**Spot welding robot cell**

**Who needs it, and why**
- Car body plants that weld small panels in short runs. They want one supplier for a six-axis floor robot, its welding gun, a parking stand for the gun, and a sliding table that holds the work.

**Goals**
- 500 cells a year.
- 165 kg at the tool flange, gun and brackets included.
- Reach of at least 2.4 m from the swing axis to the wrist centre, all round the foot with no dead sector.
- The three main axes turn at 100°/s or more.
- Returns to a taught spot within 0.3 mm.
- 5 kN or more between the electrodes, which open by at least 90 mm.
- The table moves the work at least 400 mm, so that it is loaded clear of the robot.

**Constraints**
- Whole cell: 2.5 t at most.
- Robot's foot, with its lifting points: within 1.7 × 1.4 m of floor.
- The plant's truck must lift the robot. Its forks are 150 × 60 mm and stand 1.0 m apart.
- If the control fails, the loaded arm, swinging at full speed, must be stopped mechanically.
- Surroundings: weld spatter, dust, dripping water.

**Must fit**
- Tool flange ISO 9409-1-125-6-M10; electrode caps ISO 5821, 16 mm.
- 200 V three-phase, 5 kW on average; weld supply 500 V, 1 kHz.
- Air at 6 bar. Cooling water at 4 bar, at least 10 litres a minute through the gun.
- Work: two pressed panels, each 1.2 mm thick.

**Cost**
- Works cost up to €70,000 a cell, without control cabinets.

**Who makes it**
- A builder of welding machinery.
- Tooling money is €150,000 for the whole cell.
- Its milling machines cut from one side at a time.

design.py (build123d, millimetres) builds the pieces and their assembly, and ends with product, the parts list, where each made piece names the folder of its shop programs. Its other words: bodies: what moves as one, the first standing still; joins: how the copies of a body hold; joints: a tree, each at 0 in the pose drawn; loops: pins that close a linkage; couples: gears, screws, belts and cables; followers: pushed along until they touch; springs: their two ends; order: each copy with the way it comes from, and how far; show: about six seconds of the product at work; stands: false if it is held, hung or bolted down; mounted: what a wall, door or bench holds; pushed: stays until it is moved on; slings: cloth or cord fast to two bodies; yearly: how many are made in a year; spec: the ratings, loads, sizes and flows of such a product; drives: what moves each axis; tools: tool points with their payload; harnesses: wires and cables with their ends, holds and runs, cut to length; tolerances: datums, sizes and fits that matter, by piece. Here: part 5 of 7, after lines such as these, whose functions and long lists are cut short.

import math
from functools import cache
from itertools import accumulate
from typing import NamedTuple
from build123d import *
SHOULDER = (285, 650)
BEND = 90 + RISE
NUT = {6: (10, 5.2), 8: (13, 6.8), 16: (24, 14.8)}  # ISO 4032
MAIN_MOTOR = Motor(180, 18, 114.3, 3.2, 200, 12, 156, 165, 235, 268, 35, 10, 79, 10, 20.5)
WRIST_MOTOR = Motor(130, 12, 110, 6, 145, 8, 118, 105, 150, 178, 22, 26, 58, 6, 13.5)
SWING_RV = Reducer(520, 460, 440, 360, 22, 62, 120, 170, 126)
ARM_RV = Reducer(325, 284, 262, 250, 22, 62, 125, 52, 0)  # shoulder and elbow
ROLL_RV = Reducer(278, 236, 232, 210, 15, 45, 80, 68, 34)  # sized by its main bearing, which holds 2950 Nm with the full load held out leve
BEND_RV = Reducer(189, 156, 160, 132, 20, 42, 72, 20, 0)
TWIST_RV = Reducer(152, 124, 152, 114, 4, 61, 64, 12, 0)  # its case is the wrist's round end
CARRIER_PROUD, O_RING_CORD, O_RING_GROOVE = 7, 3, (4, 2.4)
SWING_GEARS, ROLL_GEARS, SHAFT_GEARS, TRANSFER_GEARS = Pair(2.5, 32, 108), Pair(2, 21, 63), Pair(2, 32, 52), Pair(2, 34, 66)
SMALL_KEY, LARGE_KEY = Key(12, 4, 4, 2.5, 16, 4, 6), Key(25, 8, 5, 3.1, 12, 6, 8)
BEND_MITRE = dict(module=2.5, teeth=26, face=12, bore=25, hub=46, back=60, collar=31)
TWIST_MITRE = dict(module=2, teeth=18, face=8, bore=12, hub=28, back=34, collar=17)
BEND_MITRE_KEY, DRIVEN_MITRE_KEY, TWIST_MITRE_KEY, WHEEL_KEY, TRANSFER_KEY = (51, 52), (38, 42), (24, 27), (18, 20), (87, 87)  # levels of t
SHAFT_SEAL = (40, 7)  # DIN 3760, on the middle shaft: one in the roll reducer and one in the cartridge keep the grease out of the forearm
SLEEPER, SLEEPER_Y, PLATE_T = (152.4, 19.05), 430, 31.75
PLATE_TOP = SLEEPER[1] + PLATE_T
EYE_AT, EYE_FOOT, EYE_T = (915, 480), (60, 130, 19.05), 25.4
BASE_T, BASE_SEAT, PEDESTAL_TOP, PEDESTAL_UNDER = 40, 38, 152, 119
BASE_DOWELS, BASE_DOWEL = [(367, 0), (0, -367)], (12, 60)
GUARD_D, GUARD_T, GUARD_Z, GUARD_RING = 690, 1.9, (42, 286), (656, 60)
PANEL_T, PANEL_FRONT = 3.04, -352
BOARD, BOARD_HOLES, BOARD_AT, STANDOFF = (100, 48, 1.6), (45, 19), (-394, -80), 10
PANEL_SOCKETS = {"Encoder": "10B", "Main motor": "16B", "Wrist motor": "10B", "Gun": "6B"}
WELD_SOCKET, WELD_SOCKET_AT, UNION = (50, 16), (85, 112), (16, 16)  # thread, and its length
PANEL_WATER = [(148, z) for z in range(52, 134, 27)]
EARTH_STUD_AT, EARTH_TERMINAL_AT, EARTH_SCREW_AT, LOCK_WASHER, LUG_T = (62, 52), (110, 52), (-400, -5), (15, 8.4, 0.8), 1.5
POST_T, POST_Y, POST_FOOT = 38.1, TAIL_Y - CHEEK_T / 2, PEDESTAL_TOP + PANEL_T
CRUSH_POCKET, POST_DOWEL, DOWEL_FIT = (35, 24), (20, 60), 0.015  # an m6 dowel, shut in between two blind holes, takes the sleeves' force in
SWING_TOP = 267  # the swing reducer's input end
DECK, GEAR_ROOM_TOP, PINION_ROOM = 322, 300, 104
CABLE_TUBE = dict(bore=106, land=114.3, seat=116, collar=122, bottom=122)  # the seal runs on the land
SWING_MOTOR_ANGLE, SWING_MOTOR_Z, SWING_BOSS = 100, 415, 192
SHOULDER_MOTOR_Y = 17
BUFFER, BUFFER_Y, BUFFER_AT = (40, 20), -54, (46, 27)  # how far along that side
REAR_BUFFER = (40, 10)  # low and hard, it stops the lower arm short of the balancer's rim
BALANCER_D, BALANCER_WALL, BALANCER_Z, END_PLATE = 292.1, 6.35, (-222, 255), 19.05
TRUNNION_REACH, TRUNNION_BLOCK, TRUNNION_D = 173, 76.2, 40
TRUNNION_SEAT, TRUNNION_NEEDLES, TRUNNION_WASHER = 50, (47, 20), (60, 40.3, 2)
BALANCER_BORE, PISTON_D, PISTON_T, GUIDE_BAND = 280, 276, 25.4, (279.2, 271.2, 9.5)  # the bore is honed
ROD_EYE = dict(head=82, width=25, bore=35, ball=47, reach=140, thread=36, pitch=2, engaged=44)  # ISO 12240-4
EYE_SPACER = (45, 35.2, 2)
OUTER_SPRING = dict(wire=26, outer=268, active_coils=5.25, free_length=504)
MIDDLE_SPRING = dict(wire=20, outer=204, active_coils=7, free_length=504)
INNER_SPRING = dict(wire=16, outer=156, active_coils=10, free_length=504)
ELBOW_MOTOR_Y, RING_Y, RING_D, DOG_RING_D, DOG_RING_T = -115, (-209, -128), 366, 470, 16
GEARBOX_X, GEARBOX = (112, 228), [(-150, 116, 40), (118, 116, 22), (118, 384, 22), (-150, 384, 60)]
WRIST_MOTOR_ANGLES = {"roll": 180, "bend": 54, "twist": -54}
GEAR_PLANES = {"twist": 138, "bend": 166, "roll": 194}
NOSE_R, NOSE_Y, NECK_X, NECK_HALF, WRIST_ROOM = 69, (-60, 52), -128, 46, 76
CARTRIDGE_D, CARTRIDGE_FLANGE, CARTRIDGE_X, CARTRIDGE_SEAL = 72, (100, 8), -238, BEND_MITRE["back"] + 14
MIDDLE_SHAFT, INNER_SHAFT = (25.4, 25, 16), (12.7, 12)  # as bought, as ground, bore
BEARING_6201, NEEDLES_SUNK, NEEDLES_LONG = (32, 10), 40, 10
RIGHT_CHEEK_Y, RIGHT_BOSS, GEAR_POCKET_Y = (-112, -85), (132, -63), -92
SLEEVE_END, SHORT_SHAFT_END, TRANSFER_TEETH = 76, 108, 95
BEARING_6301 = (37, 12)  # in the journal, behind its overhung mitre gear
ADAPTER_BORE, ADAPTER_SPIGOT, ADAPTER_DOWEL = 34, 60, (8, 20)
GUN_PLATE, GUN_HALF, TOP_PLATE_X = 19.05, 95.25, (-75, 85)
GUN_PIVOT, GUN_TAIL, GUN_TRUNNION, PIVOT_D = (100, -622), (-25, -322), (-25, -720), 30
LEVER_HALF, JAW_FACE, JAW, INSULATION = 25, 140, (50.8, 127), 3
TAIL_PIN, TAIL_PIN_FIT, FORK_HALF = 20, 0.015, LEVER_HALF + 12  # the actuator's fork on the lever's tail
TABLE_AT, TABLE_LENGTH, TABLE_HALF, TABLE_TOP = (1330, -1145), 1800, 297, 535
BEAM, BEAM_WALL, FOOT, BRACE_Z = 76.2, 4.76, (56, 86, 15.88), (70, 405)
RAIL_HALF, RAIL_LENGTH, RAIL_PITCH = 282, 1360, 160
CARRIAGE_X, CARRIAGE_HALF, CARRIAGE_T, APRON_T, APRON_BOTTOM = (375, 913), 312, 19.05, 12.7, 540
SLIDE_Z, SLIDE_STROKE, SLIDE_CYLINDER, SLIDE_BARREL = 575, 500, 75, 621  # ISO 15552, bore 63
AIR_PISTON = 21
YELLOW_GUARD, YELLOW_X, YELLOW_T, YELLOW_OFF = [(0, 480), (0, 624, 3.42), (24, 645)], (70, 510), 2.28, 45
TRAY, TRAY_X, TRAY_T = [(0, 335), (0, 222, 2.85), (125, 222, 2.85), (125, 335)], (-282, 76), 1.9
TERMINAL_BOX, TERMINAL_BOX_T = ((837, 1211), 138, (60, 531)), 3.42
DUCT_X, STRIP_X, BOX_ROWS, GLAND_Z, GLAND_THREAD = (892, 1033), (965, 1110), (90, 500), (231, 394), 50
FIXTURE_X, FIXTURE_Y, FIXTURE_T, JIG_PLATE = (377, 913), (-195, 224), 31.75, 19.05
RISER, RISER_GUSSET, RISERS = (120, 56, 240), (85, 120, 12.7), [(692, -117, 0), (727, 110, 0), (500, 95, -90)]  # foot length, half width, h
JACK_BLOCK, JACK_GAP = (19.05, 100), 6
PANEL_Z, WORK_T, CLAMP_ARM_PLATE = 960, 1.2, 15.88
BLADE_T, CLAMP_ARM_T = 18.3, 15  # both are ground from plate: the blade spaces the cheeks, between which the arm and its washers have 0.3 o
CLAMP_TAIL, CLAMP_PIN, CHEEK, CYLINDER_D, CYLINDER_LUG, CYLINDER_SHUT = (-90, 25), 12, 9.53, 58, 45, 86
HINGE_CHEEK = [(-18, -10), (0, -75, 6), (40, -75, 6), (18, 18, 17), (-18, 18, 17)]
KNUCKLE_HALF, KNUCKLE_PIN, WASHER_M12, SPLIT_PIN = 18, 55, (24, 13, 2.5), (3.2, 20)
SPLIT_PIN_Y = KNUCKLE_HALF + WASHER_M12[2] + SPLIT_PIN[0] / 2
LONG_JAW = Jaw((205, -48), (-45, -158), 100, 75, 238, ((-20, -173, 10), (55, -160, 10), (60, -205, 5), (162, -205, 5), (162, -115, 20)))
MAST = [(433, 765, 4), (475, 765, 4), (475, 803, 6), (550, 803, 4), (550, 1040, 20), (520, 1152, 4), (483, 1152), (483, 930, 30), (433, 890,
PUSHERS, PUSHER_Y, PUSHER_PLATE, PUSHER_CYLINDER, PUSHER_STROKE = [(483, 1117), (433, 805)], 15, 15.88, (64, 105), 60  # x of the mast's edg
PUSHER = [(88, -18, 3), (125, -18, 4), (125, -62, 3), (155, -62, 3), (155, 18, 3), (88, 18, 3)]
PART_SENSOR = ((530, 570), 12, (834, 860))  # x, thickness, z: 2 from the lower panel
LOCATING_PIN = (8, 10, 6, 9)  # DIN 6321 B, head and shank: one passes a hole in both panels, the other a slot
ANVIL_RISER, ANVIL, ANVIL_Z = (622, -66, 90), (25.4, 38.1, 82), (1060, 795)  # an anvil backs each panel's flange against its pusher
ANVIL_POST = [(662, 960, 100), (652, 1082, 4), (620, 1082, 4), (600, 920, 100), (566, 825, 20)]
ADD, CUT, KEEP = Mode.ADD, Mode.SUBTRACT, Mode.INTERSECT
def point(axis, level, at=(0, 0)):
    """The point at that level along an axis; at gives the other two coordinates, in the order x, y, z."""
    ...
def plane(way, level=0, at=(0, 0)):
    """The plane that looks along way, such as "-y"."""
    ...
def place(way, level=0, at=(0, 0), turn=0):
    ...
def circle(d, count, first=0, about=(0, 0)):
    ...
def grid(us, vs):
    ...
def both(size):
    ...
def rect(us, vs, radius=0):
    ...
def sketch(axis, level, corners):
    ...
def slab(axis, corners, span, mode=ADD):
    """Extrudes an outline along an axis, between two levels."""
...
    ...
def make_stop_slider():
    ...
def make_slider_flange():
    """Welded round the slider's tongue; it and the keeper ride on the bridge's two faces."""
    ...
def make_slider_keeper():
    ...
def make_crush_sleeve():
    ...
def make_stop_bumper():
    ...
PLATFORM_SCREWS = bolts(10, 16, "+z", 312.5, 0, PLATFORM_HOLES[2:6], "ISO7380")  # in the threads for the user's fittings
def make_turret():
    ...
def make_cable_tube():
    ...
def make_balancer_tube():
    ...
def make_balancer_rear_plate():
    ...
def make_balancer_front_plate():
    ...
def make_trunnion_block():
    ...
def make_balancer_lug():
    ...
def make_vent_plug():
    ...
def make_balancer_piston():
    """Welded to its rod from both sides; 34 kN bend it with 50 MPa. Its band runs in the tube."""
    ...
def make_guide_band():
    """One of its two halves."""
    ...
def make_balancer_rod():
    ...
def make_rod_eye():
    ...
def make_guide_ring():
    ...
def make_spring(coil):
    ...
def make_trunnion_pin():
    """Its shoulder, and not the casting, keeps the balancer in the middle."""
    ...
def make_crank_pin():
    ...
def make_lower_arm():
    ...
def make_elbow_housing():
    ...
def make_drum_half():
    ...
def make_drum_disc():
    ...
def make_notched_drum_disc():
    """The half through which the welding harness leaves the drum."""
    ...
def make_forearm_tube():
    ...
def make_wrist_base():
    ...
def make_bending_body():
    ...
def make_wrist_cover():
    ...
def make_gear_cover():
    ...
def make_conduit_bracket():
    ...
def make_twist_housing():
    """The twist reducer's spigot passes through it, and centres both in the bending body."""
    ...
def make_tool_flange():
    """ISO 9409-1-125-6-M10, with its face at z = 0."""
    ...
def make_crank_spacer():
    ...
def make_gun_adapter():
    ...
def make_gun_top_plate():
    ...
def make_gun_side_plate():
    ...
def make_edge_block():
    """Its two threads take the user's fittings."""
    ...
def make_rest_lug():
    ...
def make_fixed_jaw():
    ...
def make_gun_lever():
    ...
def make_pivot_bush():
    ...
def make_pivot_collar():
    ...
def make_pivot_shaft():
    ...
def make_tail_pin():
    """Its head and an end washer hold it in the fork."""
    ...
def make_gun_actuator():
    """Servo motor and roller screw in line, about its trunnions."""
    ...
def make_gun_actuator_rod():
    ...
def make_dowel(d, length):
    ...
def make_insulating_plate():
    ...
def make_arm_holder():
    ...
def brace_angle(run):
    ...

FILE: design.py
def square_ports(size, face, length, at=(0, 0)):
    return [plane("+z", at[1] + size / 2 + 24, (x, at[0])) for x in (min(face, face + length) + 14, max(face, face + length) - 28)]


def square_switches(size, face, length, at=(0, 0)):
    """Where the leads leave the magnetic switches on a cylinder's side: one at each end of a long barrel, or one with two points."""
    ends = sorted((face, face + length))
    return [plane("+y", at[0] + size / 2 + 6, (x, at[1])) for x in ((ends[0] + 60, ends[1] - 60) if abs(length) > 200 else [face + length / 2])]


def cylinder_switch(lead):
    add(Solid.make_box(28, 12, 12, Plane(lead.location * Pos(-14, -6, -12))))


def square_cylinder(size, face, length, stroke, ram, screws, at=(0, 0)):
    """An air cylinder's barrel, which runs from its face along x by that length."""
    ends, cap = sorted((face, face + length)), (abs(length) - stroke - AIR_PISTON) / 2
    slab("x", rect(*[(c - size / 2, c + size / 2) for c in at], 8), ends)
    rod("x", size - 14, (ends[0] + cap, ends[1] - cap), at, CUT)
    rod("x", ram + 0.1, (face, face + length / 2), at, CUT)
    for port in square_ports(size, face, length, at):
        socket(port, 14, 24)  # speed controller
    for lead in square_switches(size, face, length, at):
        cylinder_switch(lead)
    tapped(screws, through=screws.depth)


@cache
def make_slide_cylinder():
    with BuildPart() as cylinder:
        square_cylinder(SLIDE_CYLINDER, RAIL_LENGTH + JIG_PLATE, SLIDE_BARREL, SLIDE_STROKE, 20, SLIDE_SCREWS, (0, SLIDE_Z))
    return cylinder.part


SLIDE_THREAD = (CARRIAGE_X[1], CARRIAGE_X[1] + 32)


@cache
def make_slide_rod():
    """At the stop bolts it has 2 of its stroke left, so the air holds the carriage against them."""
    piston, (tip, shoulder) = RAIL_LENGTH + JIG_PLATE + (SLIDE_BARREL - SLIDE_STROKE - AIR_PISTON) / 2 + SLIDE_FORWARD + 2, SLIDE_THREAD
    with BuildPart() as ram:
        spun("x", [(0, tip), (16, tip), (16, shoulder), (20, shoulder), (20, piston), (SLIDE_CYLINDER - 14.1, piston), (SLIDE_CYLINDER - 14.1, piston + AIR_PISTON), (0, piston + AIR_PISTON)], (0, SLIDE_Z))
    return ram.part


@cache
def make_yellow_guard():
    with BuildPart() as guard:
        folded("x", [(TABLE_SIDE - YELLOW_OFF - YELLOW_T / 2 + u, *rest) for u, *rest in YELLOW_GUARD], YELLOW_T, YELLOW_X)
        drilled(YELLOW_SCREWS)
    return guard.part


@cache
def make_cable_tray():
    with BuildPart() as tray:
        folded("x", [(TABLE_SIDE + BEAM + TRAY_T / 2 + u, *rest) for u, *rest in TRAY], TRAY_T, TRAY_X)
        drilled(TRAY_SCREWS)
        holes([seat.offset(TRAY[-1][0]) for seat in TRAY_SCREWS.seats], 14, TRAY_T)  # for the driver
    return tray.part


@cache
def make_terminal_box():
    (left, right), depth, (bottom, top), half = *TERMINAL_BOX, TERMINAL_BOX_T / 2
    with BuildPart() as box:
        folded("z", [(left + half, TABLE_SIDE - depth), (left + half, TABLE_SIDE - half, 3 * half), (right - half, TABLE_SIDE - half, 3 * half), (right - half, TABLE_SIDE - depth)], TERMINAL_BOX_T, (bottom, top - TERMINAL_BOX_T))
        holes([Plane(where) for where in AT_GLANDS], GLAND_THREAD + 0.5, TERMINAL_BOX_T)
        drilled(TERMINAL_BOX_SCREWS)
        tapped(ROW_SCREWS.at(*AT_DUCTS, *AT_STRIPS), through=TERMINAL_BOX_T)
    return box.part


@cache
def make_terminal_box_end():
    with BuildPart() as end:
        plate("z", rect(TERMINAL_BOX[0], (TABLE_SIDE - TERMINAL_BOX[1], TABLE_SIDE), 2), (-TERMINAL_BOX_T, 0))
    return end.part


@cache
def make_wiring_duct():
    with BuildPart() as duct:
        block(both(20), (-60, 0), BOX_ROWS)
        block(both(18), (-58, -ROW_SCREWS.grip), BOX_ROWS, CUT)
        with Locations((0, -32, sum(BOX_ROWS) / 2)), Locations(Plane.XZ), GridLocations(0, 20, 1, 19):
            Box(40, 7, 40, mode=CUT)
        drilled(ROW_SCREWS)
        holes([seat.offset(60 - ROW_SCREWS.grip) for seat in ROW_SCREWS.seats], 10, 3)
    return duct.part


@cache
def make_terminal_strip():
    """Terminal blocks on a 35 mm rail, EN 60715."""
    with BuildPart() as strip:
        block(both(17.5), (-ROW_SCREWS.grip, 0), BOX_ROWS)
        slab("z", [(-26, -3), (26, -3), (26, -30), (14, -46), (5, -46), (5, -38), (-5, -38), (-5, -46), (-14, -46), (-26, -30)], (125, 405))
        with Locations((0, -40, 265)), Locations(Plane.XZ), GridLocations(0, 14, 1, 19):
            Box(60, 1.5, 30, mode=CUT)
        drilled(ROW_SCREWS)
    return strip.part


@cache
def make_cable_gland():
    with BuildPart() as gland:
        spun("z", [(0, -14), (GLAND_THREAD, -14), (GLAND_THREAD, 18), (58, 18), (58, 54, 12), (0, 54)])
        for span in ((0, 8), (18, 40)):
            slab("z", circle(68, 6), span)
        rod("z", 32, (-14, 54), mode=CUT)
    return gland.part


# ---- Fixture
@cache
def make_fixture_plate():
    with BuildPart() as fixture:
        plate("z", rect(FIXTURE_X, FIXTURE_Y, 5), (CARRIAGE_Z[1], FIXTURE_TOP))
        drilled(FIXTURE_SCREWS, sunk=FIXTURE_T - FIXTURE_SCREWS.grip)
        holes([plane("+z", FIXTURE_TOP, spot) for spot in DATUM_HOLES], 8.5, FIXTURE_T)
        tapped(RISER_SCREWS.at(*AT_RISER_FEET), through=FIXTURE_T)
        tapped(JACK_BLOCK_SCREWS.at(*AT_JACKS))
        tapped(FIXTURE_CLAMPS["fixture"].bolts)
    return fixture.part


@cache
def make_riser_foot():
    with BuildPart() as foot:
        plate("z", rect((0, RISER[0]), both(RISER[1]), 2), (0, JIG_PLATE))
        drilled(RISER_SCREWS)
    return foot.part


@cache
def make_riser_upright():
    with BuildPart() as upright:
        plate("x", rect(both(RISER[1]), (JIG_PLATE, RISER[2]), 2), (0, JIG_PLATE))
        tapped(BLADE_SCREWS, through=JIG_PLATE)
    return upright.part


@cache
def make_riser_gusset():
    length, height, thick = RISER_GUSSET
    with BuildPart() as gusset:
        plate("y", [(JIG_PLATE + u, JIG_PLATE + v) for u, v in ((0, 0), (length, 0), (length, 10), (10, height), (0, height))], both(thick / 2))
    return gusset.part


@cache
def make_jack_block():
    side, length = JACK_BLOCK
    with BuildPart() as jack:
        sawn("y", (side, side), both(length / 2), (JACK_GAP + side / 2, side / 2))
        drilled(JACK_BLOCK_SCREWS)
        tapped(JACK_SCREWS, through=side)
    return jack.part


@cache
def make_blade(jaw):
    (x, z), (u, v) = jaw.tip, jaw.lug
    near, far = min(x, jaw.pin) - 15, max(x, jaw.pin) + 15
    rest = [(far, z - 35, 5), (far, z - 2 * WORK_T), (near, z - 2 * WORK_T), (near, z - 18, 4)]
    with BuildPart() as blade:
        plate("y", [*jaw.edge, *rest, (45, z - 18, 4), (42, -30, 4), (2, -30, 4), (-22, v + 15, 8), (u - 14, v + 15, 13), (u - 14, v - 15, 13)], both(BLADE_T / 2), ground_from=JIG_PLATE)
        holes([plane("+y", BLADE_T / 2, jaw.lug)], CLAMP_PIN, BLADE_T, reamed=True)
        holes([jaw.pin_seat], LOCATING_PIN[2], LOCATING_PIN[3] + 3, blind=True, reamed=True)
        if jaw is LONG_JAW:
            drilled(LONG_BLADE_SCREWS.at(AT_JAWS[jaw].inverse() * AT_RISERS[0]))
    return blade.part


@cache
def make_blade_pad():
    with BuildPart() as pad:
        plate("x", rect(both(50), (155, RISER[2]), 3), (JIG_PLATE, 2 * JIG_PLATE))
        drilled(BLADE_SCREWS)
    return pad.part


@cache
def make_hinge_cheek():
    with BuildPart() as cheek:
        plate("y", HINGE_CHEEK, both(CHEEK / 2))
        holes([plane("+y", CHEEK / 2)], CLAMP_PIN + 0.1, CHEEK)
    return cheek.part


@cache
def make_clamp_arm(jaw):
    (x, z), (u, v) = jaw.tip, CLAMP_TAIL
    with BuildPart() as arm:
        plate("y", [(u - 17, v - 12, 12), (-10, -20, 20), (x - 13, -12, 8), (x - 13, z), (x + 13, z), (x + 13, 28, 10), (-5, 62, 20), (u - 14, v + 16, 12)], both(CLAMP_ARM_T / 2), ground_from=CLAMP_ARM_PLATE)
        holes([plane("+y", CLAMP_ARM_T / 2, spot) for spot in ((0, 0), CLAMP_TAIL)], CLAMP_PIN, CLAMP_ARM_T, reamed=True)
    return arm.part


def round_ports(stroke):
    return [plane("-x", -CYLINDER_LUG - 50, (0, z)) for z in (-5, -84 - stroke)]


def round_switch(stroke):
    return plane("-x", -CYLINDER_LUG - CYLINDER_D / 2 - 9, (0, -45 - stroke / 2))


@cache
def make_clamp_cylinder(stroke):
    """About the pin of its head lug; the rod runs along z."""
    axis, bottom = (-CYLINDER_LUG, 0), -100 - stroke
    with BuildPart() as cylinder:
        spun("z", [(0, bottom), (CYLINDER_D, bottom, 3), (CYLINDER_D, 12, 3), (32, 12), (32, 20), (0, 20)], axis)
        slab("y", [(-30, -14), (14, -14, 13), (14, 14, 13), (-30, 14)], both(20))
        block((-16, 15), both(JIG_PLATE / 2 + 0.1), both(15), CUT)
        for port in round_ports(stroke):
            socket(port, 14, 50)  # speed controller
        cylinder_switch(round_switch(stroke))
        rod("z", 50.1, (-42 - stroke, -22), axis, CUT)
        rod("z", 20.1, (-22, 20), axis, CUT)
        rod("y", CLAMP_PIN + 0.1, both(20), mode=CUT)
    return cylinder.part


@cache
def make_clamp_rod(stroke):
    """About the pin of its knuckle."""
    piston = -CYLINDER_SHUT - stroke - 22
    with BuildPart() as ram:
        spun("z", [(0, piston - 20), (50, piston - 20), (50, piston), (20, piston), (20, -44), (0, -44)])
        slab("y", [(-15, -45), (15, -45), (15, 15, 14), (-15, 15, 14)], both(KNUCKLE_HALF))
        block(both(16), both(CLAMP_ARM_PLATE / 2 + 0.1), (-32, 16), CUT)
        rod("y", CLAMP_PIN + 0.1, both(KNUCKLE_HALF), mode=CUT)
    return ram.part


@cache
def make_knuckle_pin():
    with BuildPart() as pin:
        turned(-KNUCKLE_PIN / 2, [(CLAMP_PIN + 0.015, KNUCKLE_PIN / 2)], edge=1)
        rod("x", SPLIT_PIN[0], both(CLAMP_PIN), grid([0], both(SPLIT_PIN_Y)), CUT)
    return pin.part


@cache
def make_split_pin():
    d, length = SPLIT_PIN
    root = -CLAMP_PIN / 2 - 1.5
    with BuildPart() as pin:
        rod("x", d - 0.3, (root, CLAMP_PIN / 2 + 2))
        rod("z", 5.8, both(d / 2 - 0.3), (CLAMP_PIN / 2 + 2.7, 0))
        rod("z", 2.9, both(d), (CLAMP_PIN / 2 + 2.7, 0), CUT)
        for spread in both(65):
            add(Pos(root + 0.3, 0, 0) * Rot(0, 0, spread) * Box(length - CLAMP_PIN - 1.5, 1.3, 2.2, align=(Align.MAX, Align.CENTER, Align.CENTER), mode=Mode.PRIVATE))
    return pin.part


@cache
def make_mast():
    with BuildPart() as mast:
        plate("y", MAST, (MAST_Y, MAST_Y + JIG_PLATE))
        drilled(BLADE_SCREWS.at(AT_RISERS[2]))
        tapped(PART_SENSOR_SCREWS)
    return mast.part


@cache
def make_part_sensor():
    xs, thick, zs = PART_SENSOR
    with BuildPart() as sensor:
        slab("y", rect(xs, zs, 2), (MAST_Y - thick, MAST_Y))
        drilled(PART_SENSOR_SCREWS)
    return sensor.part


@cache
def make_pusher_bracket():
    with BuildPart() as bracket:
        plate("x", rect((-35, MAST_Y + JIG_PLATE - PUSHER_Y), both(35), 3), (0, PUSHER_PLATE), holes=[(26, (0, 0))])
        drilled(PUSHER_SCREWS)
    return bracket.part


@cache
def make_pusher_cylinder():
    with BuildPart() as cylinder:
        square_cylinder(PUSHER_CYLINDER[0], 0, -PUSHER_CYLINDER[1], PUSHER_STROKE, 16, PUSHER_SCREWS)
        with Locations([(-PUSHER_CYLINDER[1] / 2, y, z) for y, z in grid(both(PUSHER_CYLINDER[0] / 2), both(11))]):
            Box(PUSHER_CYLINDER[1], 8, 5, mode=CUT)  # switch grooves
    return cylinder.part


@cache
def make_pusher_rod():
    end, piston = PUSHER[0][0], PUSHER_CYLINDER[0] - 14.1
    with BuildPart() as ram:
        spun("x", [(0, -32), (piston, -32), (piston, -13), (16, -13), (16, end), (12, end), (12, end + 22), (0, end + 22)])
    return ram.part


@cache
def make_pusher():
    with BuildPart() as pusher:
        plate("y", PUSHER, both(FIXTURE_T / 2))
        threads([plane("-x", PUSHER[0][0])], 12, 25, pitch=1.25)  # ISO 21287, bore 50
    return pusher.part


@cache
def make_anvil_post():
    x, y, _ = ANVIL_RISER
    with BuildPart() as post:
        plate("y", [(x + u, FIXTURE_TOP + JIG_PLATE) for u in both(RISER[1])] + ANVIL_POST, (y, y + JIG_PLATE))
        drilled(ANVIL_SCREWS.at(*AT_ANVILS))
    return post.part


@cache
def make_anvil():
    with BuildPart() as anvil:
        sawn("y", ANVIL[:2], (0, ANVIL[2]))
        tapped(ANVIL_SCREWS)
    return anvil.part


@cache
def make_locating_pin():
    d, height, shank, length = LOCATING_PIN
    with BuildPart() as pin:
        turned(-length, [(shank + 0.01, 0), (d, height - 4), (d, d - 2, height)], edge=0.3)
    return pin.part


@cache
def make_work_panel(upper):
    """Two car body pressings, which the fixture holds together for welding."""
    x, z, radius = FLANGE_X[not upper] + WORK_T / 2, PANEL_Z - WORK_T * (0.5 if upper else 1.5), LOCATING_PIN[0] / 2 + 0.05
    with BuildPart() as panel:
        folded("y", [(740, z), (645, z, 20), (x, z + 60, 60), (x, z + 115)] if upper else [(740, z), (630, z, 20), (x, z - 60, 40), (x, z - 200)], WORK_T, (-45, 205))
        for where, slack in zip(AT_LOCATING_PINS, (0, 2)):
            extrude(where * sketch("z", -1, rect(both(radius), both(radius + slack), radius)), 5, dir=(0, 0, 1), mode=CUT)
    return panel.part


# ---- Where the copies stand
def meshing(pair, angle, wheel_turn=0):
    """How far a pinion that lies at that angle from its wheel is turned, so that its gaps meet the wheel's teeth."""
    return angle + 180 + 180 / pair.pinion + (angle - wheel_turn) * pair.wheel / pair.pinion


# Of two mitre gears, one has a tooth and the other a gap where their cones touch.
BEND_STEP, TWIST_STEP = 180 / BEND_MITRE["teeth"], 180 / TWIST_MITRE["teeth"]
AT_JOURNAL = place("-y", turn=TWIST_STEP)
CROSS_TURN = meshing(TRANSFER_GEARS, 0, TWIST_STEP + BEND)
CROSS_AXIS = HAND * place("-y", 0, (TRANSFER_GEARS.centres, 0))
SHORT_SHAFTS = [WRIST * AT_JOURNAL, CROSS_AXIS * Rot(0, 0, CROSS_TURN)]
TWIST_INPUT_TURN = TWIST_STEP - CROSS_TURN
TWIST_MITRES = [WRIST * place("-x"), *SHORT_SHAFTS, HAND * place("+x", TRANSFER_GEARS.centres, turn=TWIST_INPUT_TURN)]
BEND_MITRES = [WRIST * place("-x"), WRIST * place("+y", turn=BEND_STEP)]
WHEELS = {axis: FORE * place("+x", x) for axis, x in GEAR_PLANES.items()}
MAIN_MOTORS = [TURRET * AT_SWING_MOTOR, TURRET * AT_SHOULDER_MOTOR, ELBOW * AT_ELBOW_MOTOR]
MAIN_ROTORS = [TURRET * place("-z", SWING_MOTOR_Z, SWING_MOTOR_AT, meshing(SWING_GEARS, -SWING_MOTOR_ANGLE)), TURRET * place("-y", SHOULDER_MOTOR_Y, SHOULDER), ELBOW * place("-y", ELBOW_MOTOR_Y)]
WRIST_MOTORS = [ELBOW * where for where in AT_WRIST_MOTOR.values()]
WRIST_ROTORS = [ELBOW * place("+x", GEARBOX_X[0], WRIST_MOTOR_AT[axis], meshing(ROLL_GEARS if axis == "roll" else SHAFT_GEARS, angle)) for axis, angle in WRIST_MOTOR_ANGLES.items()]
ARM_CASES = [TURRET * ON_SHOULDER * AT_SHOULDER_RV, ELBOW * AT_ELBOW_RV]
CASES = {SWING_RV: [TURRET * AT_SWING_RV], ARM_RV: ARM_CASES, ROLL_RV: [FORE * AT_ROLL_RV], BEND_RV: [HAND * AT_BEND_RV], TWIST_RV: [HAND * AT_TWIST_RV]}
CARRIERS = {SWING_RV: [BASE * AT_SWING_RV], ARM_RV: [ARM * AT_SHOULDER_RV, ARM * ON_ELBOW * AT_ELBOW_RV], ROLL_RV: [FORE * AT_ROLL_RV], BEND_RV: [WRIST * AT_BEND_RV], TWIST_RV: [GUN * AT_TWIST_CARRIER]}
BEARINGS_6005 = [WRIST * place("-x", -BEND_MITRE["back"]), WRIST * place("+x", CARTRIDGE_X - CARTRIDGE_FLANGE[1])]
AT_6301, *BEARINGS_6001 = [shaft * Pos(0, 0, z) for shaft in SHORT_SHAFTS for z in (TWIST_MITRE["back"], SLEEVE_END - 8)]
BEARING_6814 = WRIST * place("-y", RIGHT_BOSS[1] - 2)
BEARINGS_6201 = [FORE * place(way, x) for way, x in zip(("+x", "-x"), INNER_SHAFT_SPAN)]
NEEDLE_BEARINGS = [FORE * place(way, x) * Pos(0, 0, NEEDLES_SUNK) for way, x in zip(("+x", "-x"), MIDDLE_SHAFT_X)]
SHAFT_SEALS = [FORE * AT_ROLL_RV * Pos(0, 0, ROLL_RV.height - SHAFT_SEAL[1]), WRIST * place("-x", -CARTRIDGE_SEAL)]
KEYED = {  # gear: its body, its frame, its key, and the levels of key and set screws
    "Bend wheel-1": ("middle shaft", WHEELS["bend"], LARGE_KEY, WHEEL_KEY),
    "Bend mitre-1": ("middle shaft", BEND_MITRES[0], LARGE_KEY, BEND_MITRE_KEY),
    "Driven bend mitre-1": ("bend input", BEND_MITRES[1], LARGE_KEY, DRIVEN_MITRE_KEY),
    "Twist wheel-1": ("inner shaft", WHEELS["twist"], SMALL_KEY, WHEEL_KEY),
    "Twist mitre-1": ("inner shaft", TWIST_MITRES[0], SMALL_KEY, TWIST_MITRE_KEY),
    "Twist mitre-2": ("journal shaft", TWIST_MITRES[1], SMALL_KEY, TWIST_MITRE_KEY),
    "Transfer wheel-1": ("journal shaft", SHORT_SHAFTS[0], SMALL_KEY, TRANSFER_KEY),
    "Transfer pinion-1": ("cross shaft", SHORT_SHAFTS[1], SMALL_KEY, TRANSFER_KEY),
    "Twist mitre-3": ("cross shaft", TWIST_MITRES[2], SMALL_KEY, TWIST_MITRE_KEY),
    "Twist mitre-4": ("twist input", TWIST_MITRES[3], SMALL_KEY, TWIST_MITRE_KEY)}
GUN_PIVOT_AXIS = GUN * Pos(point("y", 0, GUN_PIVOT))
GUN_ACTUATOR = GUN * Pos(point("y", 0, GUN_TRUNNION))
SIDEWAYS = [place("-y"), place("+y")]
HOLDER_SIDES = [HOLDER_PORTS[:2], HOLDER_PORTS[2:]]

FITTINGS = [GUN * where * port.location for where, ports in (*((at, MANIFOLD_PORTS) for at in AT_MANIFOLDS), *zip(AT_HOLDERS, HOLDER_SIDES), (Pos(), TRANSFORMER_PORTS)) for port in ports]
WATER = {1: (1, "red"), 2: (2, "blue"), 3: (13, "blue"), 4: (6, "red")}  # union: the port on the gun that its hose goes to, and the hose's colour
SUPPLY_PORTS = [port for port, _ in WATER.values()]
GUN_PORTS = [port for port in range(1, len(FITTINGS) + 1) if port not in SUPPLY_PORTS]
WATER_PLUGS = [GUN * where * port.location for where, ports in zip(AT_HOLDERS, HOLDER_SIDES[::-1]) for port in ports]
SOCKETS = {**{name: BASE * where for name, where in AT_SOCKETS.items()}, "Weld": BASE * place("-x", PANEL_X, WELD_SOCKET_AT)}
UNIONS = [BASE * place("-x", PANEL_X, spot) for spot in PANEL_WATER]
# The first earth stud points inward, for the strap to the base; the second outward, for the works' own earth lead.
EARTH_STUDS = [BASE * place("-x", PANEL_X, EARTH_STUD_AT), BASE * place("+x", PANEL_X + PANEL_T, EARTH_TERMINAL_AT)]
EARTH_WASHERS, EARTH_NUTS, EARTH_LUGS, EARTH_LOCK_NUTS = [[stud * place("-z", -PANEL_T - z) for stud in EARTH_STUDS] for z in accumulate((0, LOCK_WASHER[2], NUT[8][1], LUG_T))]
BASE_EARTH = BASE * EARTH_SEAT.location
SEAM_STUDS, SEAM_NUTS = [[BASE * seat.offset(level).location for seat in SEAM_SEATS] for level in (0, GUARD_T)]
SADDLES = [BALANCER * Rot(0, 0, turn) for turn in (180, 0)]
GREASED = [("turret", TURRET, TURRET_NIPPLES, TURRET_OUTLETS), ("elbow housing", ELBOW, ELBOW_NIPPLES, ELBOW_OUTLETS), ("forearm", WRIST, WRIST_NIPPLES, WRIST_OUTLETS), ("bending body", HAND, HAND_NIPPLES, HAND_OUTLETS)]
NIPPLES = [(body, frame * seat.location) for body, frame, seats, _ in GREASED for seat, _ in seats] + [("balancer", saddle * TRUNNION_NIPPLE.location) for saddle in SADDLES]
OUTLETS = [(body, frame * seat.location) for body, frame, _, seats in GREASED for seat, _ in seats] + [("bending body", HAND * place("+y") * COVER_PLUG.location)]
CLAMPS = {name: (body, frame, clamp) for body, frame, named in (
    ("base", BASE, BASE_CLAMPS), ("turret", TURRET, TURRET_CLAMPS | LOOP_CLAMPS), ("lower arm", ARM, ARM_CLAMPS), ("elbow housing", ELBOW, ELBOW_CLAMPS),
    ("forearm", FORE, FORE_CLAMPS), ("bending body", HAND, HAND_CLAMPS), ("gun", GUN, GUN_CLAMPS), ("carriage", TABLE, FIXTURE_CLAMPS), ("base", TABLE, TABLE_CLAMPS)) for name, clamp in named.items()}
TABLE_SIDES = [TABLE, TABLE * Pos(TABLE_LENGTH, 0) * Rot(0, 0, 180)]
JAWS = {jaw: TABLE * where for jaw, where in AT_JAWS.items()}
THRUST_WASHERS = [where * side * Pos(0, 0, CLAMP_ARM_T / 2) for where in JAWS.values() for side in SIDEWAYS]
KNUCKLES = [where * place("+y", 0, CLAMP_TAIL, -90) for where in JAWS.values()]


def braced(run, at, heading):
    return Pos(*at, sum(BRACE_Z) / 2) * Rot(0, 0, heading) * Rot(90, 0, brace_angle(run))


def clamp_cylinder(jaw, pin):
    """The frame of a clamp's cylinder, at one of its two pins."""
    run, rise = CLAMP_TAIL[0] - jaw.lug[0], CLAMP_TAIL[1] - jaw.lug[1]
    return JAWS[jaw] * Pos(point("y", 0, pin)) * Rot(0, math.degrees(math.atan2(run, rise) + math.asin(CYLINDER_LUG / math.hypot(run, rise))), 0)


# Each set of screws, with the body that it moves with
SCREWS = {
    "anchors": ("base", ANCHOR_BOLTS.at(BASE)),
    "fork brackets": ("base", FORK_BOLTS.at(*AT_FORKS).at(BASE)),
    "lifting eyes": ("base", EYE_BOLTS.at(*AT_EYES).at(BASE)),
    "guard": ("base", GUARD_SCREWS.at(BASE)),
    "stop posts": ("base", POST_BOLTS.at(*AT_POSTS).at(BASE)),
    **{f"{name} socket": ("base", SOCKET_SCREWS[size].at(SOCKETS[name])) for name, size in PANEL_SOCKETS.items()},
    "keeper": ("swing stop", KEEPER_SCREWS.at(BASE)),
    "crush sleeves": ("base", CRUSH_SCREW.at(*AT_CRUSH_SLEEVES).at(BASE)),
    "board": ("base", BOARD_SCREWS.at(BASE)),
    "battery cover": ("base", HATCH_SCREWS.at(BASE * AT_HATCH)),
    "swing carrier": ("base", CARRIER_BOLTS[SWING_RV].at(*CARRIERS[SWING_RV])),
    "swing case": ("turret", CASE_BOLTS[SWING_RV].at(*CASES[SWING_RV])),
    "platform": ("turret", PLATFORM_SCREWS.at(TURRET)),
    "swing wheel": ("swing centre gear", WHEEL_BOLTS[SWING_RV].at(*CASES[SWING_RV])),
    "swing motor": ("turret", MAIN_MOTOR_BOLTS.at(MAIN_MOTORS[0])),
    "swing pinion": ("swing rotor", SWING_END_SCREW.at(MAIN_ROTORS[0])),
    "shoulder case": ("turret", CASE_BOLTS[ARM_RV].at(ARM_CASES[0])),
    "shoulder motor": ("turret", MAIN_MOTOR_BOLTS.at(MAIN_MOTORS[1])),
    "shoulder input": ("shoulder rotor", ARM_END_SCREW.at(MAIN_ROTORS[1])),
    "shoulder carrier": ("lower arm", CARRIER_BOLTS[ARM_RV].at(CARRIERS[ARM_RV][0])),
    "elbow carrier": ("lower arm", CARRIER_BOLTS[ARM_RV].at(CARRIERS[ARM_RV][1])),
    "elbow case": ("elbow housing", CASE_BOLTS[ARM_RV].at(ARM_CASES[1])),
    "elbow motor": ("elbow housing", MAIN_MOTOR_BOLTS.at(MAIN_MOTORS[2])),
    "elbow input": ("elbow rotor", ARM_END_SCREW.at(MAIN_ROTORS[2])),
    "trunnions": ("turret", TRUNNION_SCREWS.at(*AT_TRUNNIONS).at(TURRET)),
    "crank pin": ("lower arm", CRANK_SCREWS.at(ARM * AT_CRANK_PIN)),
    "balancer": ("balancer", BALANCER_SCREWS.at(BALANCER)),
    "guide ring": ("balancer", GUIDE_RING_SCREWS.at(BALANCER)),
    "wrist motors": ("elbow housing", WRIST_MOTOR_BOLTS.at(*WRIST_MOTORS)),
    "roll pinion": ("roll rotor", ROLL_END_SCREW.at(WRIST_ROTORS[0])),
    "bend pinion": ("bend rotor", SHAFT_END_SCREW.at(WRIST_ROTORS[1])),
    "twist pinion": ("twist rotor", SHAFT_END_SCREW.at(WRIST_ROTORS[2])),
    "roll case": ("elbow housing", CASE_BOLTS[ROLL_RV].at(*CASES[ROLL_RV])),
    "roll carrier": ("forearm", CARRIER_BOLTS[ROLL_RV].at(*CARRIERS[ROLL_RV])),
    "roll shaft": ("outer shaft", WHEEL_BOLTS[ROLL_RV].at(*CASES[ROLL_RV])),
    "drum": ("elbow housing", DRUM_SCREWS.at(*AT_HALVES).at(FORE)),
    "drum lugs": ("elbow housing", DRUM_LUG_SCREW.at(*AT_HALVES).at(FORE)),
    "drum discs": ("forearm", DISC_SCREWS.at(*AT_HALVES).at(FORE)),
    "wrist": ("forearm", WRIST_BOLTS.at(WRIST)),
    "cartridge": ("forearm", CARTRIDGE_SCREWS.at(WRIST * place("-x"))),
    "journal": ("forearm", JOURNAL_SCREWS.at(WRIST * AT_JOURNAL)),
    "shaft collar": ("middle shaft", COLLAR_SCREWS.at(WRIST * AT_SHAFT_COLLAR)),
    **{gear: (body, set_screws(key, levels[1]).at(frame)) for gear, (body, frame, key, levels) in KEYED.items()},
    "bend carrier": ("forearm", CARRIER_BOLTS[BEND_RV].at(*CARRIERS[BEND_RV])),
    "bend case": ("bending body", CASE_BOLTS[BEND_RV].at(*CASES[BEND_RV])),
    "wrist cover": ("bending body", COVER_SCREWS.at(HAND * place("+y"))),
    "gear cover": ("bending body", GEAR_COVER_SCREWS.at(HAND)),
    "twist housing": ("bending body", HOUSING_BOLTS.at(HAND)),
    "twist case": ("bending body", CASE_BOLTS[TWIST_RV].at(*CASES[TWIST_RV])),
    "twist carrier": ("gun", CARRIER_BOLTS[TWIST_RV].at(*CARRIERS[TWIST_RV])),
    "tool": ("gun", TOOL_BOLTS.at(GUN)),
    "adapter top": ("gun", ADAPTER_TOP_BOLTS.at(GUN)),
    "adapter foot": ("gun", ADAPTER_FOOT_BOLTS.at(GUN)),
    "top plate": ("gun", TOP_PLATE_SCREWS.at(*AT_SIDES).at(GUN)),
    "side plate": ("gun", BLANKING_SCREWS.at(GUN * AT_SIDES[0])),
    "edge block": ("gun", EDGE_BLOCK_SCREWS.at(GUN * AT_SIDES[0] * AT_EDGE_BLOCK)),
    "rest lug": ("gun", REST_LUG_SCREW.at(GUN * AT_SIDES[0] * AT_REST_LUG)),
    "upper shank": ("gun lever", UPPER_SHANK_SCREW.at(GUN * AT_UPPER_ARM)),
    "lower shank": ("gun", LOWER_SHANK_SCREWS.at(GUN)),
    "jaw left": ("gun", JAW_BOLTS[0].at(GUN)),
    "jaw right": ("gun", JAW_BOLTS[1].at(GUN)),
    "transformer": ("gun", TRANSFORMER_BOLTS.at(GUN)),
    "pivot": ("gun", PIVOT_SCREW.at(GUN)),
    "tail pin": ("gun actuator rod", TAIL_SCREW.at(GUN)),
    "upper holder": ("gun lever", HOLDER_BOLTS.at(GUN * AT_HOLDERS[0])),
    "lower holder": ("gun", HOLDER_BOLTS.at(GUN * AT_HOLDERS[1])),
    "upper gun arm": ("gun lever", HOLDER_CLAMP_SCREWS.at(GUN * AT_HOLDERS[0])),
    "lower gun arm": ("gun", HOLDER_CLAMP_SCREWS.at(GUN * AT_HOLDERS[1])),
    "top bar": ("gun lever", BAR_SCREWS.at(GUN * AT_HOLDERS[0])),
    "cross bar": ("gun", BAR_SCREWS.at(GUN * AT_HOLDERS[1])),
    "bus bar": ("gun", BUS_SCREWS.at(GUN)),
    "shunt top": ("gun lever", SHUNT_TOP_SCREWS.at(GUN)),
    "shunt foot": ("gun", SHUNT_FOOT_SCREWS.at(GUN)),
    "manifolds": ("gun", MANIFOLD_SCREWS.at(*AT_MANIFOLDS).at(GUN)),
    **{f"{name} clamp": (body, clamp.bolts.at(frame)) for name, (body, frame, clamp) in CLAMPS.items()},
    "conduit bracket": ("bending body", BRACKET_SCREWS.at(HAND)),
    "rails": ("base", RAIL_SCREWS.at(*AT_RAILS).at(TABLE)),
    "stop blocks": ("base", STOP_SCREWS.at(*AT_STOPS).at(TABLE)),
    "stop bolts": ("base", STOP_BOLT.at(*AT_STOPS).at(TABLE)),
    "slide cylinder": ("base", SLIDE_SCREWS.at(TABLE)),
    "yellow guard": ("base", YELLOW_SCREWS.at(TABLE)),
    "tray": ("base", TRAY_SCREWS.at(TABLE)),
    "terminal box": ("base", TERMINAL_BOX_SCREWS.at(TABLE)),
    "terminal rows": ("base", ROW_SCREWS.at(*AT_DUCTS, *AT_STRIPS).at(TABLE)),
    "guide blocks": ("carriage", BLOCK_SCREWS.at(*AT_BLOCKS).at(TABLE)),
    "apron": ("carriage", APRON_SCREWS.at(TABLE)),
    "front strips": ("carriage", STRIP_SCREWS.at(*AT_FRONT_STRIPS).at(TABLE)),
    "rear strips": ("base", STRIP_SCREWS.at(*AT_REAR_STRIPS).at(TABLE)),
    "rail cover plates": ("base", RAIL_COVER_PLATE_SCREWS.at(*AT_RAILS).at(TABLE)),
    "rail covers, front": ("base", RAIL_COVER_SCREWS.at(AT_RAIL_COVER_STRIPS[0]).at(*AT_RAILS).at(TABLE)),
    "rail covers, rear": ("carriage", RAIL_COVER_SCREWS.at(AT_RAIL_COVER_STRIPS[1]).at(*AT_RAILS).at(TABLE)),
    "striker": ("carriage", STRIKER_SCREWS.at(TABLE * AT_STRIKER)),
    "striker bolt": ("carriage", STRIKER_BOLT.at(TABLE * AT_STRIKER)),
    "jack blocks": ("carriage", JACK_BLOCK_SCREWS.at(*AT_JACKS).at(TABLE)),
    "jacks": ("carriage", JACK_SCREWS.at(*AT_JACKS).at(TABLE)),
    "part sensor": ("carriage", PART_SENSOR_SCREWS.at(TABLE)),
    "fixture plate": ("carriage", FIXTURE_SCREWS.at(TABLE)),
    "risers": ("carriage", RISER_SCREWS.at(*AT_RISER_FEET).at(TABLE)),
    "long blade": ("carriage", LONG_BLADE_SCREWS.at(TABLE * AT_RISERS[0])),
    "blades": ("carriage", BLADE_SCREWS.at(*AT_RISERS[1:]).at(TABLE)),
    "anvils": ("carriage", ANVIL_SCREWS.at(*AT_ANVILS).at(TABLE)),
    "pusher cylinders": ("carriage", PUSHER_SCREWS.at(*AT_PUSHERS).at(TABLE)),
}


def screws(name):
    """All copies of one size of screw."""
    return [seat.location * make_screw(b.standard, b.size, b.length) for _, b in SCREWS.values() if b.name == name for seat in b.seats]


def clamps(name):
    return [frame * clamp.place * make_harness_clamp(clamp.bores) for _, frame, clamp in CLAMPS.values() if clamp.name == name]


def keys(size):
    return [frame * Pos(0, 0, levels[0]) * make_key(key) for _, frame, key, levels in KEYED.values() if key is size]


def discs(rv):
    return [where * Pos(0, 0, level) * make_reducer_disc(rv) for where in CARRIERS[rv] for level in disc_levels(rv)]


def o_rings(rv):
    d, level = o_ring_seat(rv)
    return [where * Pos(0, 0, level) * make_o_ring(d - 2 * O_RING_GROOVE[1]) for where in CASES[rv]]


if __name__ == "__main__":
    assembly = Compound(children=[
        BASE * make_floor_plate(),  # Floor plate-1
        *[BASE * Pos(0, y, SLEEPER[1] / 2 - PLATE_TOP) * make_sleeper() for y in both(SLEEPER_Y)],  # Sleeper
        *[BASE * where * make_eye_foot() for where in AT_EYES],  # Eye foot

        *[BASE * where * Pos(0, 0, EYE_FOOT[2]) * make_lifting_eye() for where in AT_EYES],  # Lifting eye
        BASE * make_base(),  # Base-1
        *[BASE * Pos(*spot, BASE_T - 2 - BASE_DOWEL[1]) * make_dowel(*BASE_DOWEL) for spot in BASE_DOWELS],  # Base dowel
        *[BASE * where * make_fork_bracket() for where in AT_FORKS],  # Fork bracket
        BASE * make_base_guard(),  # Base guard-1
        BASE * make_seam_strip(),  # Seam strip-1
        *[where * make_clinch_stud() for where in SEAM_STUDS],  # Seam stud
        *[where * make_nut(6, *NUT[6]) for where in SEAM_NUTS],  # Nut M6
        BASE * make_connector_panel(),  # Connector panel-1
        SOCKETS["Encoder"] * make_panel_socket(PANEL_SOCKETS["Encoder"]),  # Encoder socket-1
        SOCKETS["Wrist motor"] * make_panel_socket(PANEL_SOCKETS["Wrist motor"]),  # Wrist motor socket-1
        SOCKETS["Main motor"] * make_panel_socket(PANEL_SOCKETS["Main motor"]),  # Main motor socket-1
        SOCKETS["Gun"] * make_panel_socket(PANEL_SOCKETS["Gun"]),  # Gun socket-1
        SOCKETS["Weld"] * make_bulkhead(*WELD_SOCKET),  # Weld socket-1
        SOCKETS["Weld"] * place("-z", -PANEL_T) * make_nut(WELD_SOCKET[0], 55, 6),  # Socket nut-1
        *[where * make_bulkhead(*UNION) for where in UNIONS],  # Water union
        *[where * place("-z", -PANEL_T) * make_nut(16, 20, 6) for where in UNIONS],  # Union nut
        *[where * make_screw("ISO4762", 8, 25) for where in EARTH_STUDS],  # Earth stud
        BASE_EARTH * Pos(0, 0, LOCK_WASHER[2] + LUG_T) * make_screw("ISO4762", 8, 16),  # Earth screw-1
        *[where * make_ring(*LOCK_WASHER) for where in (*EARTH_WASHERS, BASE_EARTH)],  # Lock washer
        *[where * make_nut(8, *NUT[8]) for where in EARTH_NUTS + EARTH_LOCK_NUTS],  # Nut M8
        BASE * AT_BOARD * Pos(0, 0, STANDOFF) * make_battery_board(),  # Battery board-1
        *[BASE * seat.location * make_standoff(3, STANDOFF) for seat in STANDOFF_SEATS],  # Standoff
        BASE * AT_HATCH * make_battery_cover(),  # Battery cover-1
        BASE * AT_POSTS[0] * make_stop_post("+y"),  # Stop post-1
        BASE * AT_POSTS[1] * make_stop_post("-y"),  # Left stop post-1
        *[BASE * Pos(*spot, POST_FOOT - POST_DOWEL[1] / 2) * make_dowel(POST_DOWEL[0] + DOWEL_FIT, POST_DOWEL[1]) for spot in POST_DOWELS],  # Post dowel
        BASE * make_stop_bridge(),  # Stop bridge-1
        BASE * make_stop_slider(),  # Stop slider-1
        BASE * make_slider_flange(),  # Slider flange-1
        BASE * make_slider_keeper(),  # Slider keeper-1
        *[BASE * where * make_crush_sleeve() for where in AT_CRUSH_SLEEVES],  # Crush sleeve
        *[BASE * where * make_stop_bumper() for where in AT_CRUSH_SLEEVES],  # Stop bumper
        TURRET * make_turret(),  # Turret-1
        TURRET * BUFFER_SEATS[0].location * make_buffer(*BUFFER),  # Buffer-1
        TURRET * BUFFER_SEATS[1].location * make_buffer(*REAR_BUFFER),  # Rear buffer-1
        *[frame * seat.location * make_home_bush() for frame, seat in ((TURRET, TURRET_HOME), (ARM, ARM_HOME))],  # Home bush
        TURRET * make_cable_tube(),  # Cable tube-1
        *[TURRET * place(way, z) * make_edge_guard() for way, z in (("-z", CABLE_TUBE["bottom"]), ("+z", DECK + 4))],  # Edge guard
        BASE * place("-z", SWING_TOP - SWING_RV.height - 0.3) * make_tube_seal(),  # Tube seal-1
        CASES[SWING_RV][0] * make_reducer_case(SWING_RV),  # Swing reducer case-1
        CARRIERS[SWING_RV][0] * make_reducer_carrier(SWING_RV),  # Swing reducer carrier-1
        CASES[SWING_RV][0] * make_reducer_input(SWING_RV),  # Swing reducer input-1
        *discs(SWING_RV),  # Swing reducer disc
        *o_rings(SWING_RV),  # Swing O-ring
        CASES[SWING_RV][0] * make_swing_wheel(),  # Swing wheel-1
        MAIN_ROTORS[0] * make_swing_pinion(),  # Swing pinion-1
        MAIN_ROTORS[0] * Pos(0, 0, SWING_WASHER_Z) * make_ring(45, 8.4, WASHER_T),  # Large end washer-1
        *[where * make_motor_stator(MAIN_MOTOR) for where in MAIN_MOTORS],  # Main motor stator
        *[where * make_motor_rotor(MAIN_MOTOR) for where in MAIN_ROTORS],  # Main motor rotor
        *[where * make_motor_brake(MAIN_MOTOR) for where in MAIN_MOTORS],  # Main motor brake
        *[where * make_motor_encoder(MAIN_MOTOR) for where in MAIN_MOTORS],  # Main motor encoder
        *[where * make_reducer_case(ARM_RV) for where in ARM_CASES],  # Arm reducer case
        *[where * make_reducer_carrier(ARM_RV) for where in CARRIERS[ARM_RV]],  # Arm reducer carrier
        *[where * make_reducer_input(ARM_RV) for where in ARM_CASES],  # Arm reducer input
        *discs(ARM_RV),  # Arm reducer disc
        *o_rings(ARM_RV),  # Arm O-ring
        *[where * Pos(0, 0, ARM_RV.height - 1) * make_hub_cap() for where in CARRIERS[ARM_RV]],  # Hub cap
        ARM * make_lower_arm(),  # Lower arm-1
        BALANCER * make_balancer_tube(),  # Balancer tube-1
        BALANCER * make_balancer_rear_plate(),  # Balancer rear plate-1
        BALANCER * make_balancer_front_plate(),  # Balancer front plate-1
        *[where * make_trunnion_block() for where in SADDLES],  # Trunnion block
        *[BALANCER * side * Pos(0, 0, TRUNNION_REACH - TRUNNION_NEEDLES[1]) * make_ring(TRUNNION_NEEDLES[0] + 0.05, TRUNNION_D + 0.04, TRUNNION_NEEDLES[1]) for side in SIDEWAYS],  # Trunnion bearing
        *[BALANCER * side * Pos(0, 0, TRUNNION_REACH) * make_ring(*TRUNNION_WASHER) for side in SIDEWAYS],  # Trunnion washer
        BALANCER * AT_LUG * make_balancer_lug(),  # Balancer lug-1
        BALANCER * Pos(0, 0, BALANCER_Z[0]) * make_vent_plug(),  # Vent plug-1
        BALANCER * make_guide_ring(),  # Guide ring-1
        BALANCER * Pos(0, 0, PISTON_Z) * make_balancer_piston(),  # Balancer piston-1
        *[BALANCER * Pos(0, 0, PISTON_Z + (PISTON_T - GUIDE_BAND[2]) / 2) * Rot(0, 0, turn) * make_guide_band() for turn in (0, 180)],  # Guide band
        BALANCER * Pos(0, 0, PISTON_Z) * make_balancer_rod(),  # Balancer rod-1
        BALANCER * Pos(0, 0, EYE_Z) * make_rod_eye(),  # Rod eye-1
        BALANCER * place("+y", -ROD_EYE["width"] / 2, (0, EYE_Z)) * make_ring(ROD_EYE["ball"], ROD_EYE["bore"], ROD_EYE["width"]),  # Rod eye ball-1
        *[BALANCER * Pos(0, 0, EYE_Z) * side * Pos(0, 0, ROD_EYE["width"] / 2) * make_ring(*EYE_SPACER) for side in SIDEWAYS],  # Eye spacer
        BALANCER * Pos(0, 0, ROD_END) * make_nut(ROD_EYE["thread"], 55, 14),  # Rod nut-1
        BALANCER * Pos(0, 0, SPRING_Z[0]) * make_spring(OUTER_SPRING),  # Outer spring-1
        BALANCER * Pos(0, 0, SPRING_Z[0]) * make_spring(MIDDLE_SPRING),  # Middle spring-1
        BALANCER * Pos(0, 0, SPRING_Z[0]) * make_spring(INNER_SPRING),  # Inner spring-1
        *[TURRET * where * make_trunnion_pin() for where in AT_TRUNNIONS],  # Trunnion pin
        ARM * AT_CRANK_PIN * make_crank_pin(),  # Crank pin-1
        ELBOW * make_elbow_housing(),  # Elbow housing-1
        *[where * make_motor_stator(WRIST_MOTOR) for where in WRIST_MOTORS],  # Wrist motor stator
        *[where * make_motor_rotor(WRIST_MOTOR) for where in WRIST_ROTORS],  # Wrist motor rotor
        *[where * make_motor_brake(WRIST_MOTOR) for where in WRIST_MOTORS],  # Wrist motor brake
        *[where * make_motor_encoder(WRIST_MOTOR) for where in WRIST_MOTORS],  # Wrist motor encoder
        WRIST_ROTORS[0] * make_roll_pinion(),  # Roll pinion-1
        WRIST_ROTORS[1] * place("+z", SHAFT_PINION_Z[0]) * make_shaft_pinion(),  # Shaft pinion-1
        WRIST_ROTORS[2] * place("-z", SHAFT_PINION_Z[1]) * make_shaft_pinion(),  # Shaft pinion-2
        *[rotor * Pos(0, 0, z[1]) * make_ring(30, 8.4, WASHER_T) for rotor, z in zip(WRIST_ROTORS, (ROLL_PINION_Z, SHAFT_PINION_Z, SHAFT_PINION_Z))],  # Small end washer
        CASES[ROLL_RV][0] * make_reducer_case(ROLL_RV),  # Roll reducer case-1
        CARRIERS[ROLL_RV][0] * make_reducer_carrier(ROLL_RV),  # Roll reducer carrier-1
        CASES[ROLL_RV][0] * make_reducer_input(ROLL_RV),  # Roll reducer input-1
        *discs(ROLL_RV),  # Roll reducer disc
        *o_rings(ROLL_RV),  # Roll O-ring
        CASES[ROLL_RV][0] * make_roll_shaft(),  # Roll shaft-1
        WHEELS["bend"] * make_bend_wheel(),  # Bend wheel-1
        WHEELS["twist"] * make_twist_wheel(),  # Twist wheel-1
        FORE * place("+x", MIDDLE_SHAFT_X[0]) * make_middle_shaft(),  # Middle shaft-1
        WHEELS["twist"] * make_inner_shaft(),  # Inner shaft-1
        WHEELS["roll"] * make_ring(28.8, 25, 7),  # Bearing 6805 inner-1
        WHEELS["roll"] * make_ring(37, 28.9, 7),  # Bearing 6805 outer-1
        *[where * make_ring(MIDDLE_SHAFT[2] + 0.05, INNER_SHAFT[1] + 0.04, NEEDLES_LONG) for where in NEEDLE_BEARINGS],  # Needle bearing
        *[where * make_ring(18.4, INNER_SHAFT[1], BEARING_6201[1]) for where in BEARINGS_6201],  # Bearing 6201 inner
        *[where * make_ring(BEARING_6201[0], 18.5, BEARING_6201[1]) for where in BEARINGS_6201],  # Bearing 6201 outer
        *[where * make_shaft_seal() for where in SHAFT_SEALS],  # Shaft seal
        FORE * place("+x", sum(MIDDLE_SHAFT_X) / 2) * make_steady_bush(),  # Steady bush-1
        *[FORE * half * make_drum_half() for half in AT_HALVES],  # Drum half
        FORE * make_drum_disc(),  # Drum disc-1
        FORE * AT_HALVES[1] * make_notched_drum_disc(),  # Notched drum disc-1
        FORE * make_forearm_tube(),  # Forearm tube-1
        WRIST * make_wrist_base(),  # Wrist base-1
        WRIST * place("-x") * make_shaft_cartridge(),  # Shaft cartridge-1
        *[where * make_ring(32, 25, 12) for where in BEARINGS_6005],  # Bearing 6005 inner
        *[where * make_ring(47, 32.1, 12) for where in BEARINGS_6005],  # Bearing 6005 outer
        BEND_MITRES[0] * make_bend_mitre(),  # Bend mitre-1
        BEND_MITRES[1] * make_driven_bend_mitre(),  # Driven bend mitre-1
        *[where * make_twist_mitre() for where in TWIST_MITRES],  # Twist mitre
        *keys(LARGE_KEY),  # Large key
        *keys(SMALL_KEY),  # Small key
        WRIST * AT_SHAFT_COLLAR * make_shaft_collar(),  # Shaft collar-1
        *[where * make_short_shaft() for where in SHORT_SHAFTS],  # Short shaft
        AT_6301 * make_ring(20, INNER_SHAFT[1], BEARING_6301[1]),  # Bearing 6301 inner-1
        AT_6301 * make_ring(BEARING_6301[0], 20.1, BEARING_6301[1]),  # Bearing 6301 outer-1
        *[where * make_ring(17.1, 12, 8) for where in BEARINGS_6001],  # Bearing 6001 inner
        *[where * make_ring(28, 17.2, 8) for where in BEARINGS_6001],  # Bearing 6001 outer
        WRIST * AT_JOURNAL * make_wrist_journal(),  # Wrist journal-1
        CROSS_AXIS * make_cross_sleeve(),  # Cross sleeve-1
        SHORT_SHAFTS[0] * make_transfer_wheel(),  # Transfer wheel-1
        SHORT_SHAFTS[1] * make_transfer_pinion(),  # Transfer pinion-1
        BEARING_6814 * make_ring(78, 70, 10),  # Bearing 6814 inner-1
        BEARING_6814 * make_ring(90, 78.1, 10),  # Bearing 6814 outer-1
        HAND * make_bending_body(),  # Bending body-1
        CASES[BEND_RV][0] * make_reducer_case(BEND_RV),  # Bend reducer case-1
        CARRIERS[BEND_RV][0] * make_reducer_carrier(BEND_RV),  # Bend reducer carrier-1
        BEND_MITRES[1] * place("-z", NOSE_Y[1] + BEND_RV.height) * make_reducer_input(BEND_RV),  # Bend reducer input-1
        *discs(BEND_RV),  # Bend reducer disc
        *o_rings(BEND_RV),  # Bend O-ring
        HAND * place("+y") * make_wrist_cover(),  # Wrist cover-1
        HAND * make_gear_cover(),  # Gear cover-1
        HAND * make_conduit_bracket(),  # Conduit bracket-1
        HAND * make_twist_housing(),  # Twist housing-1
        CASES[TWIST_RV][0] * make_reducer_case(TWIST_RV),  # Twist reducer case-1
        CARRIERS[TWIST_RV][0] * make_reducer_carrier(TWIST_RV),  # Twist reducer carrier-1
        CASES[TWIST_RV][0] * Rot(0, 0, TWIST_INPUT_TURN) * make_reducer_input(TWIST_RV),  # Twist reducer input-1
        *discs(TWIST_RV),  # Twist reducer disc
        *o_rings(TWIST_RV),  # Twist O-ring
        GUN * make_tool_flange(),  # Tool flange-1
        GUN * Pos(*TOOL_DOWEL, -10) * make_dowel(10, 20),  # Tool dowel-1
        *[where * make_grease_nipple() for _, where in NIPPLES],  # Grease nipple
        *[where * make_screw_plug(6, 5.5) for _, where in OUTLETS],  # Grease plug
        *clamps("Harness clamp 22"),  # Harness clamp 22
        *clamps("Harness clamp 25"),  # Harness clamp 25
        *clamps("Harness clamp 28"),  # Harness clamp 28
        *clamps("Harness clamp 32"),  # Harness clamp 32
        *clamps("Harness clamp 35"),  # Harness clamp 35
        *clamps("Twin harness clamp 35+25"),  # Twin harness clamp 35+25
        GUN * make_crank_spacer(),  # Crank spacer-1
        GUN * make_gun_adapter(),  # Gun adapter-1
        *[GUN * seat.offset(-ADAPTER_DOWEL[1] / 2).location * make_dowel(*ADAPTER_DOWEL) for seat in ADAPTER_DOWEL_SEATS],  # Adapter dowel
        GUN * make_gun_top_plate(),  # Gun top plate-1
        *[GUN * side * make_gun_side_plate() for side in AT_SIDES],  # Gun side plate
        GUN * AT_SIDES[0] * AT_EDGE_BLOCK * make_edge_block(),  # Edge block-1
        GUN * AT_SIDES[0] * AT_REST_LUG * make_rest_lug(),  # Rest lug-1
        GUN * make_fixed_jaw(),  # Fixed jaw-1
        *[GUN * seat.offset(-22).location * make_dowel(12, 40) for seat in JAW_DOWEL_SEATS],  # Jaw dowel
        GUN * make_gun_lever(),  # Gun lever-1
        *[GUN_PIVOT_AXIS * side * Pos(0, 0, LEVER_HALF) * make_pivot_bush() for side in SIDEWAYS],  # Pivot bush
        *[GUN_PIVOT_AXIS * side * make_pivot_collar() for side in SIDEWAYS],  # Pivot collar
        GUN_PIVOT_AXIS * place("+y") * make_pivot_shaft(),  # Pivot shaft-1
        GUN_PIVOT_AXIS * place("+y", GUN_HALF) * make_ring(45, 8.4, WASHER_T),  # Large end washer-2
        GUN_ACTUATOR * make_gun_actuator(),  # Gun actuator-1
        GUN_ACTUATOR * make_gun_actuator_rod(),  # Gun actuator rod-1
        *[GUN * Pos(point("y", 0, at)) * side * Pos(0, 0, y) * make_ring(24.06, 20.05, 18) for at, y in ((GUN_TRUNNION, GUN_HALF - GUN_PLATE), (GUN_TAIL, 6)) for side in SIDEWAYS],  # Gun bush
        GUN * place("+y", 0, GUN_TAIL) * make_tail_pin(),  # Tail pin-1
        GUN * place("+y", FORK_HALF, GUN_TAIL) * make_ring(30, 8.4, WASHER_T),  # Small end washer-4
        *[GUN * where * make_insulating_plate() for where in AT_HOLDERS],  # Insulating plate
        *[GUN * where * make_arm_holder() for where in AT_HOLDERS],  # Arm holder
